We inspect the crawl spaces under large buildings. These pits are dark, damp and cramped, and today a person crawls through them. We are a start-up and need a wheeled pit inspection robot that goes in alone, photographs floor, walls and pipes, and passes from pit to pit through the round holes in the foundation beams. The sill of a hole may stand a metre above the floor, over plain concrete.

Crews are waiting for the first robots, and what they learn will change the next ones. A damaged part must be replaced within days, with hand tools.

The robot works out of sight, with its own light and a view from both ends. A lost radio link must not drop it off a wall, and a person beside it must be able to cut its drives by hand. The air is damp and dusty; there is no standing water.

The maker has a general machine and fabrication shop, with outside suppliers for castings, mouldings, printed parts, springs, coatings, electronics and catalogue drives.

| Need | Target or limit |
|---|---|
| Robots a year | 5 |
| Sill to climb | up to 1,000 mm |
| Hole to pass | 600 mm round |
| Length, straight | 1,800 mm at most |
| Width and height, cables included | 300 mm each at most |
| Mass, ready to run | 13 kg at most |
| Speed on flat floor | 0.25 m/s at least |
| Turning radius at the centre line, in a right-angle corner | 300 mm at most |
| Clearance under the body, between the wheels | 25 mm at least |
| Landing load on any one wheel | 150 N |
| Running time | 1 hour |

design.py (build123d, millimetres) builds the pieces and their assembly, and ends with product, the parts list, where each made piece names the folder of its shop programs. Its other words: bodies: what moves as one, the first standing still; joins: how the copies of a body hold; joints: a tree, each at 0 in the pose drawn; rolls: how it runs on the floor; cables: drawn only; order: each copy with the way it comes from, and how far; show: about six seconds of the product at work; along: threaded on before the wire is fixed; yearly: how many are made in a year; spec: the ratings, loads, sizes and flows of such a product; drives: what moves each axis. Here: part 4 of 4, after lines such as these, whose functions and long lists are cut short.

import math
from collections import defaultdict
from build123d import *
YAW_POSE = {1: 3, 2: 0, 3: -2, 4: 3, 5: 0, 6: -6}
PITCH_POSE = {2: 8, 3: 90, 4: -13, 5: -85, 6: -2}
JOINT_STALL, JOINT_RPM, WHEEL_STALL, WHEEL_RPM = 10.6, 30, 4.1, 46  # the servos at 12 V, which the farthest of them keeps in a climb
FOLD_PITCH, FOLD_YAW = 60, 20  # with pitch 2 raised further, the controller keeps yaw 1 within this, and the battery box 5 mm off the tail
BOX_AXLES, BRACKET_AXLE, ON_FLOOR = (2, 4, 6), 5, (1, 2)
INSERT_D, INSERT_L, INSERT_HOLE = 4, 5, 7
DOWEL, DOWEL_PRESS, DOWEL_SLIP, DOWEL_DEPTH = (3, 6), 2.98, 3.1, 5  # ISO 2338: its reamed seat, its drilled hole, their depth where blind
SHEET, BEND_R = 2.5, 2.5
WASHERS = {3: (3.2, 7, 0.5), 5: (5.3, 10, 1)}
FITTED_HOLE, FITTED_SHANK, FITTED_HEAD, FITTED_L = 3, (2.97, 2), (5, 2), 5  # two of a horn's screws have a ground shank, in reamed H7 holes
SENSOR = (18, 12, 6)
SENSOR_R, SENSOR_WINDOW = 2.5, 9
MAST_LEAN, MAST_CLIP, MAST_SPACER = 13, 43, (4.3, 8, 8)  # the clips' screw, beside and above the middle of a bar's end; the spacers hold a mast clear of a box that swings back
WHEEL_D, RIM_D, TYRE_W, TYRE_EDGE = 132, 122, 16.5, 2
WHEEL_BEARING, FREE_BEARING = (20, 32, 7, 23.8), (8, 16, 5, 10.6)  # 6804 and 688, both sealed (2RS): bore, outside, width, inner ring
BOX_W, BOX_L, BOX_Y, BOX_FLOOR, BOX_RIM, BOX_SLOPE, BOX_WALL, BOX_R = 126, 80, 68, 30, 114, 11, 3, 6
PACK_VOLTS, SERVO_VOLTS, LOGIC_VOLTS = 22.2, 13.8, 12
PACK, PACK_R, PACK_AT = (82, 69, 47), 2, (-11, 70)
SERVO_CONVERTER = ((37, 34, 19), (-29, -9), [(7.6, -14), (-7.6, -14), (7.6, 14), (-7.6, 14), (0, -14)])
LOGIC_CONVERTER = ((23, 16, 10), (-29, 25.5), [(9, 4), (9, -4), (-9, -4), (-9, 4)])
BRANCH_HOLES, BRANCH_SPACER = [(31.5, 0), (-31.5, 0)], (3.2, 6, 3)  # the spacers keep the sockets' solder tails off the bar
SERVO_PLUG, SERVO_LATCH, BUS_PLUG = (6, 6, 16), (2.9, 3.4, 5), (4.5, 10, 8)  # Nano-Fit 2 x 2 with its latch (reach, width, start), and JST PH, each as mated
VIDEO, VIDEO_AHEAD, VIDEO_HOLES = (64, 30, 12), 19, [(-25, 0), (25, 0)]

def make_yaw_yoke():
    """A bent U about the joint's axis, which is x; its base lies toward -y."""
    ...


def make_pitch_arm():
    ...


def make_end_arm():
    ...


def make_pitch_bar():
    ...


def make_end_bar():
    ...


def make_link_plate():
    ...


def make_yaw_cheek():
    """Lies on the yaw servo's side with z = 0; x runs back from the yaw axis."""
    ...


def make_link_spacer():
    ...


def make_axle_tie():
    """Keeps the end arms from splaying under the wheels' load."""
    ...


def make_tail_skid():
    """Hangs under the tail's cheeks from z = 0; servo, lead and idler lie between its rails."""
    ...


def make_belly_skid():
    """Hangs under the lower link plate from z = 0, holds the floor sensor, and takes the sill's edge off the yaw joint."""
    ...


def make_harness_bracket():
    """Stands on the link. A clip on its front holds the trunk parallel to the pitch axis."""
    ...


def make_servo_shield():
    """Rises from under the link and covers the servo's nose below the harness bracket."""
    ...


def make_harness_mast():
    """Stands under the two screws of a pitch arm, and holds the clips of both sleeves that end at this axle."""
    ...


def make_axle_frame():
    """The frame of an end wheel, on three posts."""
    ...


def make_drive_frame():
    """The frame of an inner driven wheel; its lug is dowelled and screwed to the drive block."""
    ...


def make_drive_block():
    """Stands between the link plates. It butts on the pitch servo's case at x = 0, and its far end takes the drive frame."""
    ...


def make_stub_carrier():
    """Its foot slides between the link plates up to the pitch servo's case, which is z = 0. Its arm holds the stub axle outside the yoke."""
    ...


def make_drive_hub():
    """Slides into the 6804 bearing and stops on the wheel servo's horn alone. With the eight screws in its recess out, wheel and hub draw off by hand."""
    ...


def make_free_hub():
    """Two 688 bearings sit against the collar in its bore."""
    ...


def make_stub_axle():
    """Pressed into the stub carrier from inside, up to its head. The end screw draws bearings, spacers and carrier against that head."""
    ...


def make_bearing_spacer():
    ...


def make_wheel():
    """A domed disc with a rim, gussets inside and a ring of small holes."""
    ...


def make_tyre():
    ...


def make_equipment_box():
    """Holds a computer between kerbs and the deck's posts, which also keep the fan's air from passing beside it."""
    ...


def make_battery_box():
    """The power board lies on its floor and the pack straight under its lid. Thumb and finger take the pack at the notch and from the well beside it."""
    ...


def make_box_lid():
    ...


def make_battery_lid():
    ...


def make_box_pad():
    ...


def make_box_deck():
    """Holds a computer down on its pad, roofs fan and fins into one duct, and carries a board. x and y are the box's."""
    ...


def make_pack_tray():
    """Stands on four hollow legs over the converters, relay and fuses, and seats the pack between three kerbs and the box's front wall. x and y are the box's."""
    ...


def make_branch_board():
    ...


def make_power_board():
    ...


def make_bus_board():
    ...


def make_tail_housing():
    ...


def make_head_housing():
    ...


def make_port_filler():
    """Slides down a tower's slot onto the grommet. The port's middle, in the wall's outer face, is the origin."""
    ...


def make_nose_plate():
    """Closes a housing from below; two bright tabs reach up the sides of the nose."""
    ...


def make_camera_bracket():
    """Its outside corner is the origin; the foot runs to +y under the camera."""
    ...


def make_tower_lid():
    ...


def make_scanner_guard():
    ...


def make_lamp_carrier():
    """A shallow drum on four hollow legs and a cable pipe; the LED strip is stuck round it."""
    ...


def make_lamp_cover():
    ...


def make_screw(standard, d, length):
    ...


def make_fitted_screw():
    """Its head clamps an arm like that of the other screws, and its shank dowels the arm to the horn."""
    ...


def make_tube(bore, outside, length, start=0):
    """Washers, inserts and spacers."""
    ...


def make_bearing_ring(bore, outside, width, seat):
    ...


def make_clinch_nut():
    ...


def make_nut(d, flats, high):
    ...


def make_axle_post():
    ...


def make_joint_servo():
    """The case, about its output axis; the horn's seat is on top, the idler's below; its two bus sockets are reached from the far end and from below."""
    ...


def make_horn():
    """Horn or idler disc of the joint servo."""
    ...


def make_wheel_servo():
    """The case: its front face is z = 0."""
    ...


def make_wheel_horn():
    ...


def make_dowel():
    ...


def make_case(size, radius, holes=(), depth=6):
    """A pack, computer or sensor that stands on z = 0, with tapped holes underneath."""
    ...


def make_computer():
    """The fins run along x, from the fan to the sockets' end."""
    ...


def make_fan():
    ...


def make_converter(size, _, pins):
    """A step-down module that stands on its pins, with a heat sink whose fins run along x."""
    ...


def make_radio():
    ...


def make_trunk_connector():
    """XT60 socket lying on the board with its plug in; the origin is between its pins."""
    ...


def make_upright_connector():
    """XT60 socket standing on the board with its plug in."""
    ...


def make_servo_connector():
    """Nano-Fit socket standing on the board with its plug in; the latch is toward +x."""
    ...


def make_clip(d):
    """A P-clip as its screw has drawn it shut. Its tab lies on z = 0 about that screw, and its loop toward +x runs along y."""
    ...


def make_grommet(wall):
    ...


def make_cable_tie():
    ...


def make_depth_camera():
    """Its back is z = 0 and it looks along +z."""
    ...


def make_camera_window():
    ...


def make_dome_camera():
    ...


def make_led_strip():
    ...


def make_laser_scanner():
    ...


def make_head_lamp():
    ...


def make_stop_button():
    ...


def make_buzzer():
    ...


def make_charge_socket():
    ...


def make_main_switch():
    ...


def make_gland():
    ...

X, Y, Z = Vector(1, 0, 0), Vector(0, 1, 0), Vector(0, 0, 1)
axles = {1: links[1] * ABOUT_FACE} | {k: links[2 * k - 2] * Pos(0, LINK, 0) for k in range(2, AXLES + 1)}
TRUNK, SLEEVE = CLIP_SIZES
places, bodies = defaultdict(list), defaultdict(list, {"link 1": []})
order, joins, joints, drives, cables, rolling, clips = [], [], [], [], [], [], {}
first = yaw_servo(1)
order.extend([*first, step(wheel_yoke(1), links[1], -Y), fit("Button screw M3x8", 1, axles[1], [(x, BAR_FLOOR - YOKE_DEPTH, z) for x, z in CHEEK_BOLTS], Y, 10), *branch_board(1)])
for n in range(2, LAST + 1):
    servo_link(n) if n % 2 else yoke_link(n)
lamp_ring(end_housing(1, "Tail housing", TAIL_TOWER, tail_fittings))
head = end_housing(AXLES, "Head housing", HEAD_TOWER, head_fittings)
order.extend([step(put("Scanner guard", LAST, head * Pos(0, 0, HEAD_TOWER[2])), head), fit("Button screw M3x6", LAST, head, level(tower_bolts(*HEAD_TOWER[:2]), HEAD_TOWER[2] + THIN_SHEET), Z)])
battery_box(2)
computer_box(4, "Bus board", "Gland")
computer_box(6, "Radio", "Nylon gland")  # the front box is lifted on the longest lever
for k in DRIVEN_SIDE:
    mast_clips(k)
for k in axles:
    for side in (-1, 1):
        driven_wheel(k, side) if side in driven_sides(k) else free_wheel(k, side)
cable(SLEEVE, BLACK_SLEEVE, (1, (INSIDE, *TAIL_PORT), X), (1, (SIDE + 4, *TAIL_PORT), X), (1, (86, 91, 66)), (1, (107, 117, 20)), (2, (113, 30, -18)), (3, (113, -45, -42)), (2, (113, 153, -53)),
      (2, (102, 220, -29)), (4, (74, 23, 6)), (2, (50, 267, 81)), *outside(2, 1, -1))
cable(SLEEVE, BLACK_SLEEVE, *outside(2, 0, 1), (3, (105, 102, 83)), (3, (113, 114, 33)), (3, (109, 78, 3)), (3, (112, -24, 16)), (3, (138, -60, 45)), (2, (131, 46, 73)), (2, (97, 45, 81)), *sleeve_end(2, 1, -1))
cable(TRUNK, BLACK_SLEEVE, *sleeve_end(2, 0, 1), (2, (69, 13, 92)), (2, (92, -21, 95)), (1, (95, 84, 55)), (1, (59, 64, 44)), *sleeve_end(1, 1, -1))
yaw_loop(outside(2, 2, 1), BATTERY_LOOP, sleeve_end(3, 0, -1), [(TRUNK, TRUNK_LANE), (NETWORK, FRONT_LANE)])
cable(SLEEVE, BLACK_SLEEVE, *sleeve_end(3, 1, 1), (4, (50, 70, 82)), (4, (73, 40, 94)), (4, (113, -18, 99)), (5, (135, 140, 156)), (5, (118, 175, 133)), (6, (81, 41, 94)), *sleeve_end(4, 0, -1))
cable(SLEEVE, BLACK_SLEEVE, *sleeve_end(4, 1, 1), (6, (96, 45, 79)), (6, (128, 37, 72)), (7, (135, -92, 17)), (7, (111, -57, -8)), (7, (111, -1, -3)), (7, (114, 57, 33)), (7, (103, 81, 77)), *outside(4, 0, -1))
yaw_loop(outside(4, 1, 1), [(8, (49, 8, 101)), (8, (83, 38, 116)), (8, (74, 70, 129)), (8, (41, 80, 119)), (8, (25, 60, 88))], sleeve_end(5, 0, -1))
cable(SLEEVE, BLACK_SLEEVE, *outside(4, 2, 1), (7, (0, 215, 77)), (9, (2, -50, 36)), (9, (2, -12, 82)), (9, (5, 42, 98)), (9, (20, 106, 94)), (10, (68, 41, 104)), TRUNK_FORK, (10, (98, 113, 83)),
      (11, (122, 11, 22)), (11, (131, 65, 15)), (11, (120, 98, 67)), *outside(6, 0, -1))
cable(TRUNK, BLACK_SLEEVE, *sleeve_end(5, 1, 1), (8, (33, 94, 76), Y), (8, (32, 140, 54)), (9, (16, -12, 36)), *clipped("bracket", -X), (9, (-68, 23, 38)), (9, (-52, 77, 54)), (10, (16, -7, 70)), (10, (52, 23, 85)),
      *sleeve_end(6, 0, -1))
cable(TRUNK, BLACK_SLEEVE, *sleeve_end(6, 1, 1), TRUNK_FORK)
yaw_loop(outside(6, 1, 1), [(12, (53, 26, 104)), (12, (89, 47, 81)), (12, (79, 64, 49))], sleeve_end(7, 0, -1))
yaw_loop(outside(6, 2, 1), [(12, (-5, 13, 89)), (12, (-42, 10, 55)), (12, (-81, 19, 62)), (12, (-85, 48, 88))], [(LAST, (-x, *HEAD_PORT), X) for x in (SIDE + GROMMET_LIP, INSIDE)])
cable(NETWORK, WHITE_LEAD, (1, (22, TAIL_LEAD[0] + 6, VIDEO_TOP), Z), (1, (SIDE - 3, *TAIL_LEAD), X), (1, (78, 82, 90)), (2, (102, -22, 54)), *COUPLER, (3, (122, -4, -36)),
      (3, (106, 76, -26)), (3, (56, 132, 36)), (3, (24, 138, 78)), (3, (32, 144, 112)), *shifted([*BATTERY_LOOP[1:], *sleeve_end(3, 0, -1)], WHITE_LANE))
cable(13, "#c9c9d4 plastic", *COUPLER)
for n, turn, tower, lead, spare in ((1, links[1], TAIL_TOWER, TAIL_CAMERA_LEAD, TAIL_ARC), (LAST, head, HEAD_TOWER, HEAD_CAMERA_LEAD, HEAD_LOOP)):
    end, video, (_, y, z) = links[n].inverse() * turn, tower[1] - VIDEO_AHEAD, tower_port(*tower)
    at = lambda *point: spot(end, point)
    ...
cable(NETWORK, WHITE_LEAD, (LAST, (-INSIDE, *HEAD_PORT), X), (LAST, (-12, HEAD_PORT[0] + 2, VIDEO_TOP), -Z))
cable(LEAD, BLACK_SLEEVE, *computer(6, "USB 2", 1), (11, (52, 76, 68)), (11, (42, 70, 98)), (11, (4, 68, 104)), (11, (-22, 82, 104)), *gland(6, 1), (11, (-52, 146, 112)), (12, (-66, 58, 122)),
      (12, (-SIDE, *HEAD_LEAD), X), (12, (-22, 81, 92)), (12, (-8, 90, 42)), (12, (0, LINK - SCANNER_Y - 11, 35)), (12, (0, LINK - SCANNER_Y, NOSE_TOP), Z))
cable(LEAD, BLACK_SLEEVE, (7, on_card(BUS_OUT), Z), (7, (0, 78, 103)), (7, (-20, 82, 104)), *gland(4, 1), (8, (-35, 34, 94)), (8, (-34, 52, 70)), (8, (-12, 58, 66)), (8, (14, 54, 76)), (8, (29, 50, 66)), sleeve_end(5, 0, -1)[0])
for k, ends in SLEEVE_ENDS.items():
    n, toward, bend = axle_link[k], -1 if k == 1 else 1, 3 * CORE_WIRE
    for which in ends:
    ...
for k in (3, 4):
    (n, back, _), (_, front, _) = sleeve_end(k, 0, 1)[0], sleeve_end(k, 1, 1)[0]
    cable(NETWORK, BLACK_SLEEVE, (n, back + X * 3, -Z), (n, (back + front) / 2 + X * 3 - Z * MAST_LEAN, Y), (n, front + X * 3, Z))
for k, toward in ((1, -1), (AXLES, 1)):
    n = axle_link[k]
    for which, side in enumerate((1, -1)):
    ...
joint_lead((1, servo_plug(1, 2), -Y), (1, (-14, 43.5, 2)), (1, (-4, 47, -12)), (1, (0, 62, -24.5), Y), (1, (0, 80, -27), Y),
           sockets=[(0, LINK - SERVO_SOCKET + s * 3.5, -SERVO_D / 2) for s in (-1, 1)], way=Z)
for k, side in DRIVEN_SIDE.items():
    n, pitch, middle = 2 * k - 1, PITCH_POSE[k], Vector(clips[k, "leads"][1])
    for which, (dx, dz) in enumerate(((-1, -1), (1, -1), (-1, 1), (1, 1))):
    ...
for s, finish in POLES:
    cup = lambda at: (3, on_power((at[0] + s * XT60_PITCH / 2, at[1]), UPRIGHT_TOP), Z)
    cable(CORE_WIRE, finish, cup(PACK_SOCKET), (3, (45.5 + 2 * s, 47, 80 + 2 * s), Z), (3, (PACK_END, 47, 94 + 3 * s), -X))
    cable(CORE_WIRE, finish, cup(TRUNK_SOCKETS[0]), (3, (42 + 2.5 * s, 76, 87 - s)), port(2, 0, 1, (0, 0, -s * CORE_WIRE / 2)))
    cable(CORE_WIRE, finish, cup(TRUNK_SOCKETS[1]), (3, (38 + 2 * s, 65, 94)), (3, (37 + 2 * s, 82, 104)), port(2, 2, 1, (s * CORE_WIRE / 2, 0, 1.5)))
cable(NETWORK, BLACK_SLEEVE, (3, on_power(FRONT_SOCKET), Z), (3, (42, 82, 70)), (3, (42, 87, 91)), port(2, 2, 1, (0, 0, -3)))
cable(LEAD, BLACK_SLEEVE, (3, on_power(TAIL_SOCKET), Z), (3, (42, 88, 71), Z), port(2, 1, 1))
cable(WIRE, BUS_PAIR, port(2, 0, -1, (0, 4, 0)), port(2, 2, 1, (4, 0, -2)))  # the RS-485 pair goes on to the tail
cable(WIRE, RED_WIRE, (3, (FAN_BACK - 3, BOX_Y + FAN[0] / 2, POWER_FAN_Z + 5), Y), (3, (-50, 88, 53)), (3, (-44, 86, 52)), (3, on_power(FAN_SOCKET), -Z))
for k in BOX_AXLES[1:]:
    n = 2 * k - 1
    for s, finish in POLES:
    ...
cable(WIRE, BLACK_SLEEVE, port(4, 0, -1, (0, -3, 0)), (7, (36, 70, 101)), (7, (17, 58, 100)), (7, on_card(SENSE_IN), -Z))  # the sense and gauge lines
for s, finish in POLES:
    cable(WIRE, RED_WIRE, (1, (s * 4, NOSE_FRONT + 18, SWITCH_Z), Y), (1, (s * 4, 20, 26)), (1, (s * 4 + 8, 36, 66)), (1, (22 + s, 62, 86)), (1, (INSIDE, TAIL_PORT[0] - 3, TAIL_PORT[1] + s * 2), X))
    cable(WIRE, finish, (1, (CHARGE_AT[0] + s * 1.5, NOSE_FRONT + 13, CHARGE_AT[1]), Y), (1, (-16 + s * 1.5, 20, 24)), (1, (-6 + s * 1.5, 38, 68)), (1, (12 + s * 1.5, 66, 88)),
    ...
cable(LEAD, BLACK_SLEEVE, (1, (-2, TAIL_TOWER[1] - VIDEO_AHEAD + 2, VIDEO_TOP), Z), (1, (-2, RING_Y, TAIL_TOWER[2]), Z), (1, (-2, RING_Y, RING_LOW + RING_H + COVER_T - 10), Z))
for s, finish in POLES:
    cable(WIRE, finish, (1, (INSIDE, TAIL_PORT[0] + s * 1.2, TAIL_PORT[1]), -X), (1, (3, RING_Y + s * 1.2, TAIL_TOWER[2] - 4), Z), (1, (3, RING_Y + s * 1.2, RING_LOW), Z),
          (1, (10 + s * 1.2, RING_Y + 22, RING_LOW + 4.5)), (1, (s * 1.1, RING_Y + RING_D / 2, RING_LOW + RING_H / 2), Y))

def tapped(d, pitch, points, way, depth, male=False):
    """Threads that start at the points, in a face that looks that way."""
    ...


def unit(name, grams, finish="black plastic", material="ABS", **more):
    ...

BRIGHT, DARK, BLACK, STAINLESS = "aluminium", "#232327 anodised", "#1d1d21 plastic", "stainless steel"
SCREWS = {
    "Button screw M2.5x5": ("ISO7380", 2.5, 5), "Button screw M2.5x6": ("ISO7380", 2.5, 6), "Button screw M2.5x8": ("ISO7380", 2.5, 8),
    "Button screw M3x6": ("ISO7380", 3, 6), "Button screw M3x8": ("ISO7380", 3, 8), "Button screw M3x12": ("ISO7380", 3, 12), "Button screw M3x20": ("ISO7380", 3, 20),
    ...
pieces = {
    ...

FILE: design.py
    "Nylon gland nut": unit("nylon lock nut M12x1.5", 1, material="PA6", threads=tapped(12, 1.5, [(0, 0, 5)], Z, 5)),
    "Board spacer": unit("nylon spacer {} x {} x {}".format(*BRANCH_SPACER), 0.07, "white plastic", "PA6"),
    "Cable tie": unit("cable tie 3.6 x 100, trimmed", 0.3, material="PA6"),
    "Washer M3": {"bought": "ISO7089 M3", "finish": STAINLESS},
    "Washer M5": {"bought": "ISO7089 M5", "finish": STAINLESS},
    "Dowel": {"bought": "ISO2338 {}x{}".format(*DOWEL), "finish": STAINLESS},
    "Fitted screw": unit("precision shoulder screw, shank 3 x 2, thread M2.5 x 3, A2-70", 0.5, STAINLESS, "stainless steel 304",
                         threads=tapped(2.5, 0.45, [(0, 0, -FITTED_SHANK[1])], Z, FITTED_L - FITTED_SHANK[1], male=True)),
    "Clinch nut": {"bought": "CLINCH M3"},
    "Insert": {"bought": f"INSERT M3x{INSERT_L}"},
    **{name: {"bought": f"{standard} {'' if standard == 'TAPPING' else 'M'}{d}x{length}", "finish": "blackened steel" if name == "Lid screw" else STAINLESS}
       for name, (standard, d, length) in SCREWS.items()}}
for name, piece in pieces.items():
    if "folder" in piece:
        piece["folder"] = piece["folder"] or name.lower().replace(" ", "_")


def copies(name, shape):
    return [place * shape for place in places[name]]


def screws(name):
    return copies(name, make_screw(*SCREWS[name]))


def bearing_rings(size):
    bore, outside, width, inner = size
    return make_bearing_ring(inner + 0.4, outside, width, outside), make_bearing_ring(bore, inner, width, bore)


if __name__ == "__main__":
    disc, horn, wheel_rings, free_rings = make_wheel(), make_horn(), bearing_rings(WHEEL_BEARING), bearing_rings(FREE_BEARING)
    assembly = Compound(children=[
        *copies("Yaw yoke", make_yaw_yoke()),  # Yaw yoke
        *copies("Pitch bar", make_pitch_bar()),  # Pitch bar
        *copies("End bar", make_end_bar()),  # End bar
        *copies("Pitch arm", make_pitch_arm()),  # Pitch arm
        *copies("End arm", make_end_arm()),  # End arm
        *copies("Axle tie", make_axle_tie()),  # Axle tie
        *copies("Link plate", make_link_plate()),  # Link plate
        *copies("Yaw cheek", make_yaw_cheek()),  # Yaw cheek
        *copies("Link spacer", make_link_spacer()),  # Link spacer
        *copies("Belly skid", make_belly_skid()),  # Belly skid
        *copies("Tail skid", make_tail_skid()),  # Tail skid
        *copies("Harness bracket", make_harness_bracket()),  # Harness bracket
        *copies("Servo shield", make_servo_shield()),  # Servo shield
        *copies("Harness mast", make_harness_mast()),  # Harness mast
        *copies("Axle frame", make_axle_frame()),  # Axle frame
        *copies("Drive frame", make_drive_frame()),  # Drive frame
        *copies("Drive block", make_drive_block()),  # Drive block
        *copies("Stub carrier", make_stub_carrier()),  # Stub carrier
        *copies("Drive hub", make_drive_hub()),  # Drive hub
        *copies("Free hub", make_free_hub()),  # Free hub
        *copies("Stub axle", make_stub_axle()),  # Stub axle
        *copies("Bearing spacer", make_bearing_spacer()),  # Bearing spacer
        *copies("Red wheel", disc),  # Red wheel
        *copies("Black wheel", disc),  # Black wheel
        *copies("Tyre", make_tyre()),  # Tyre
        *copies("Equipment box", make_equipment_box()),  # Equipment box
        *copies("Box lid", make_box_lid()),  # Box lid
        *copies("Battery box", make_battery_box()),  # Battery box
        *copies("Battery lid", make_battery_lid()),  # Battery lid
        *copies("Pack tray", make_pack_tray()),  # Pack tray
        *copies("Box pad", make_box_pad()),  # Box pad
        *copies("Box deck", make_box_deck()),  # Box deck
        *copies("Tail housing", make_tail_housing()),  # Tail housing
        *copies("Head housing", make_head_housing()),  # Head housing
        *copies("Port filler", make_port_filler()),  # Port filler
        *copies("Nose plate", make_nose_plate()),  # Nose plate
        *copies("Camera bracket", make_camera_bracket()),  # Camera bracket
        *copies("Tower lid", make_tower_lid()),  # Tower lid
        *copies("Scanner guard", make_scanner_guard()),  # Scanner guard
        *copies("Lamp carrier", make_lamp_carrier()),  # Lamp carrier
        *copies("Lamp cover", make_lamp_cover()),  # Lamp cover
        *copies("Branch board", make_branch_board()),  # Branch board
        *copies("Power board", make_power_board()),  # Power board
        *copies("Bus board", make_bus_board()),  # Bus board
        *copies("Joint servo", make_joint_servo()),  # Joint servo
        *copies("Joint horn", horn),  # Joint horn
        *copies("Idler", horn),  # Idler
        *copies("Wheel servo", make_wheel_servo()),  # Wheel servo
        *copies("Wheel horn", make_wheel_horn()),  # Wheel horn
        *copies("Wheel bearing outer", wheel_rings[0]),  # Wheel bearing outer
        *copies("Wheel bearing inner", wheel_rings[1]),  # Wheel bearing inner
        *copies("Free bearing outer", free_rings[0]),  # Free bearing outer
        *copies("Free bearing inner", free_rings[1]),  # Free bearing inner
        *copies("Axle post", make_axle_post()),  # Axle post
        *copies("Battery pack", make_case(PACK, PACK_R)),  # Battery pack
        *copies("Computer", make_computer()),  # Computer
        *copies("Fan", make_fan()),  # Fan
        *copies("Servo converter", make_converter(*SERVO_CONVERTER)),  # Servo converter
        *copies("Logic converter", make_converter(*LOGIC_CONVERTER)),  # Logic converter
        *copies("Video computer", make_case(VIDEO, 2, VIDEO_HOLES)),  # Video computer
        *copies("Radio", make_radio()),  # Radio
        *copies("Floor sensor", make_case(SENSOR, SENSOR_R)),  # Floor sensor
        *copies("Depth camera", make_depth_camera()),  # Depth camera
        *copies("Camera window", make_camera_window()),  # Camera window
        *copies("Dome camera", make_dome_camera()),  # Dome camera
        *copies("LED strip", make_led_strip()),  # LED strip
        *copies("Laser scanner", make_laser_scanner()),  # Laser scanner
        *copies("Head lamp", make_head_lamp()),  # Head lamp
        *copies("Stop button", make_stop_button()),  # Stop button
        *copies("Buzzer", make_buzzer()),  # Buzzer
        *copies("Charge socket", make_charge_socket()),  # Charge socket
        *copies("Socket nut", make_nut(8, 10, 2)),  # Socket nut
        *copies("Button nut", make_nut(16, 19, 3)),  # Button nut
        *copies("Main switch", make_main_switch()),  # Main switch
        *copies("Switch nut", make_nut(6, 8, 1.6)),  # Switch nut
        *copies("Trunk connector", make_trunk_connector()),  # Trunk connector
        *copies("Upright connector", make_upright_connector()),  # Upright connector
        *copies("Servo connector", make_servo_connector()),  # Servo connector
        *copies("Bus connector", make_case(BUS_PLUG, 0.5)),  # Bus connector
        *copies("Sleeve clip", make_clip(SLEEVE)),  # Sleeve clip
        *copies("Trunk clip", make_clip(TRUNK)),  # Trunk clip
        *copies("Mast spacer", make_tube(*MAST_SPACER)),  # Mast spacer
        *copies("Grommet", make_grommet(BOX_WALL)),  # Grommet
        *copies("Sheet grommet", make_grommet(SHEET)),  # Sheet grommet
        *copies("Gland", make_gland()),  # Gland
        *copies("Gland nut", make_nut(12, 18, 6)),  # Gland nut
        *copies("Nylon gland", make_gland()),  # Nylon gland
        *copies("Nylon gland nut", make_nut(12, 17, 5)),  # Nylon gland nut
        *copies("Washer M5", make_tube(*WASHERS[5])),  # Washer M5
        *copies("Washer M3", make_tube(*WASHERS[3])),  # Washer M3
        *copies("Board spacer", make_tube(*BRANCH_SPACER)),  # Board spacer
        *copies("Cable tie", make_cable_tie()),  # Cable tie
        *copies("Dowel", make_dowel()),  # Dowel
        *copies("Clinch nut", make_clinch_nut()),  # Clinch nut
        *copies("Insert", make_tube(3, INSERT_D, INSERT_L, -INSERT_L)),  # Insert
        *copies("Fitted screw", make_fitted_screw()),  # Fitted screw
        *screws("Button screw M2.5x5"),  # Button screw M2.5x5
        *screws("Button screw M2.5x6"),  # Button screw M2.5x6
        *screws("Button screw M2.5x8"),  # Button screw M2.5x8
        *screws("Button screw M3x6"),  # Button screw M3x6
        *screws("Button screw M3x8"),  # Button screw M3x8
        *screws("Button screw M3x12"),  # Button screw M3x12
        *screws("Button screw M3x20"),  # Button screw M3x20
        *screws("Button screw M5x8"),  # Button screw M5x8
        *screws("Cap screw M2x16"),  # Cap screw M2x16
        *screws("Cap screw M2.5x8"),  # Cap screw M2.5x8
        *screws("Cap screw M3x10"),  # Cap screw M3x10
        *screws("Cap screw M4x10"),  # Cap screw M4x10
        *screws("Cap screw M4x12"),  # Cap screw M4x12
        *screws("Cap screw M4x20"),  # Cap screw M4x20
        *screws("Lid screw"),  # Lid screw
        *screws("Tapping screw"),  # Tapping screw
        *screws("Dome screw"),  # Dome screw
    ])


def posture(pitches, yaws, roll):
    """Joint values for angles counted from the straight robot, after it has rolled so far."""
    if pitches[0] > FOLD_PITCH:
        yaws = [max(-FOLD_YAW, min(FOLD_YAW, yaws[0])), *yaws[1:]]
    wheels = {f"wheel {k} {side}": -math.degrees(2 * roll / WHEEL_D) for k in axles if k not in ON_FLOOR for side in ("left", "right")}
    return {f"pitch {k}": a - PITCH_POSE[k] for k, a in zip(PITCH_POSE, pitches)} | {f"yaw {k}": a - YAW_POSE[k] for k, a in zip(YAW_POSE, yaws)} | wheels | {"roll": roll}


CLIMB, STRAIGHT = list(PITCH_POSE.values()), [0] * 6
show = [{"light": True, "seconds": 0.2},
        {"move": posture(CLIMB[:4] + [25], [3, 0, -2, 3, 10, 35], 0), "seconds": 0.5},
        {"move": posture(CLIMB[:4] + [10], [3, 0, -2, 3, -10, -35], 0), "seconds": 0.7},
        {"move": posture([0, 8, 85, -8, -85], STRAIGHT, -250), "seconds": 1},
        {"move": posture([0, 0, 0, 90, 0], STRAIGHT, -500), "seconds": 1},
        {"move": posture([0, 0, 0, 0, 90], STRAIGHT, -750), "seconds": 1},
        {"move": posture([0] * 5, [30, -30, -30, 30, 30, -30], -900), "seconds": 0.9},
        {"move": posture([0] * 5, [-30, 30, 30, -30, -30, 30], -780), "seconds": 0.7},
        {"move": posture([0, 0, 0, 0, 20], STRAIGHT, -700), "seconds": 0.5},
        {"move": posture([20, -40, 20, 0, 70], STRAIGHT, -600), "seconds": 0.6}]
product = {
    "name": "Underfloor pit inspection robot",
    "yearly": 5,
    "pieces": pieces,
    "bodies": dict(bodies),
    "joins": joins,
    "joints": joints,
    # Floor, wall and sill share the weight: the climb onto a sill 1 m high asks 15 N m of a pitch joint at most. No joint can lift the whole chain.
    # At its limit of 4.4 A a servo, a pair gives 21.2 N m; with its windings 60 K warmer, 12.9 V still drive 3.8 A, or 18.4 N m. That leaves 41 and 23 % over the climb.
    # A lift takes about 3 s at 26 W a servo; the robot pauses with the raised sections upright on an axle, and starts no lift with a servo over 60 C.
    "drives": drives,
    "cables": cables,
    "order": order,
    "rolls": {"along": [0, 1, 0], "wheels": rolling},
    "show": show,
    "spec": {"grams": 11500, "volts": PACK_VOLTS, "watts": 100, "run_hours": 1,
             # The loads of a climb, and of a wheel that lands.
             "loads": [{"joint": "pitch 5", "newton_metres": 15}, {"joint": "yaw 2", "newton_metres": 5}, {"joint": "wheel 1 right", "newton_metres": WHEEL_STALL},
                       *[{"on": tyre, "newtons": 150, "way": [0, 0, 1]} for _, tyre in rolling]]},
}
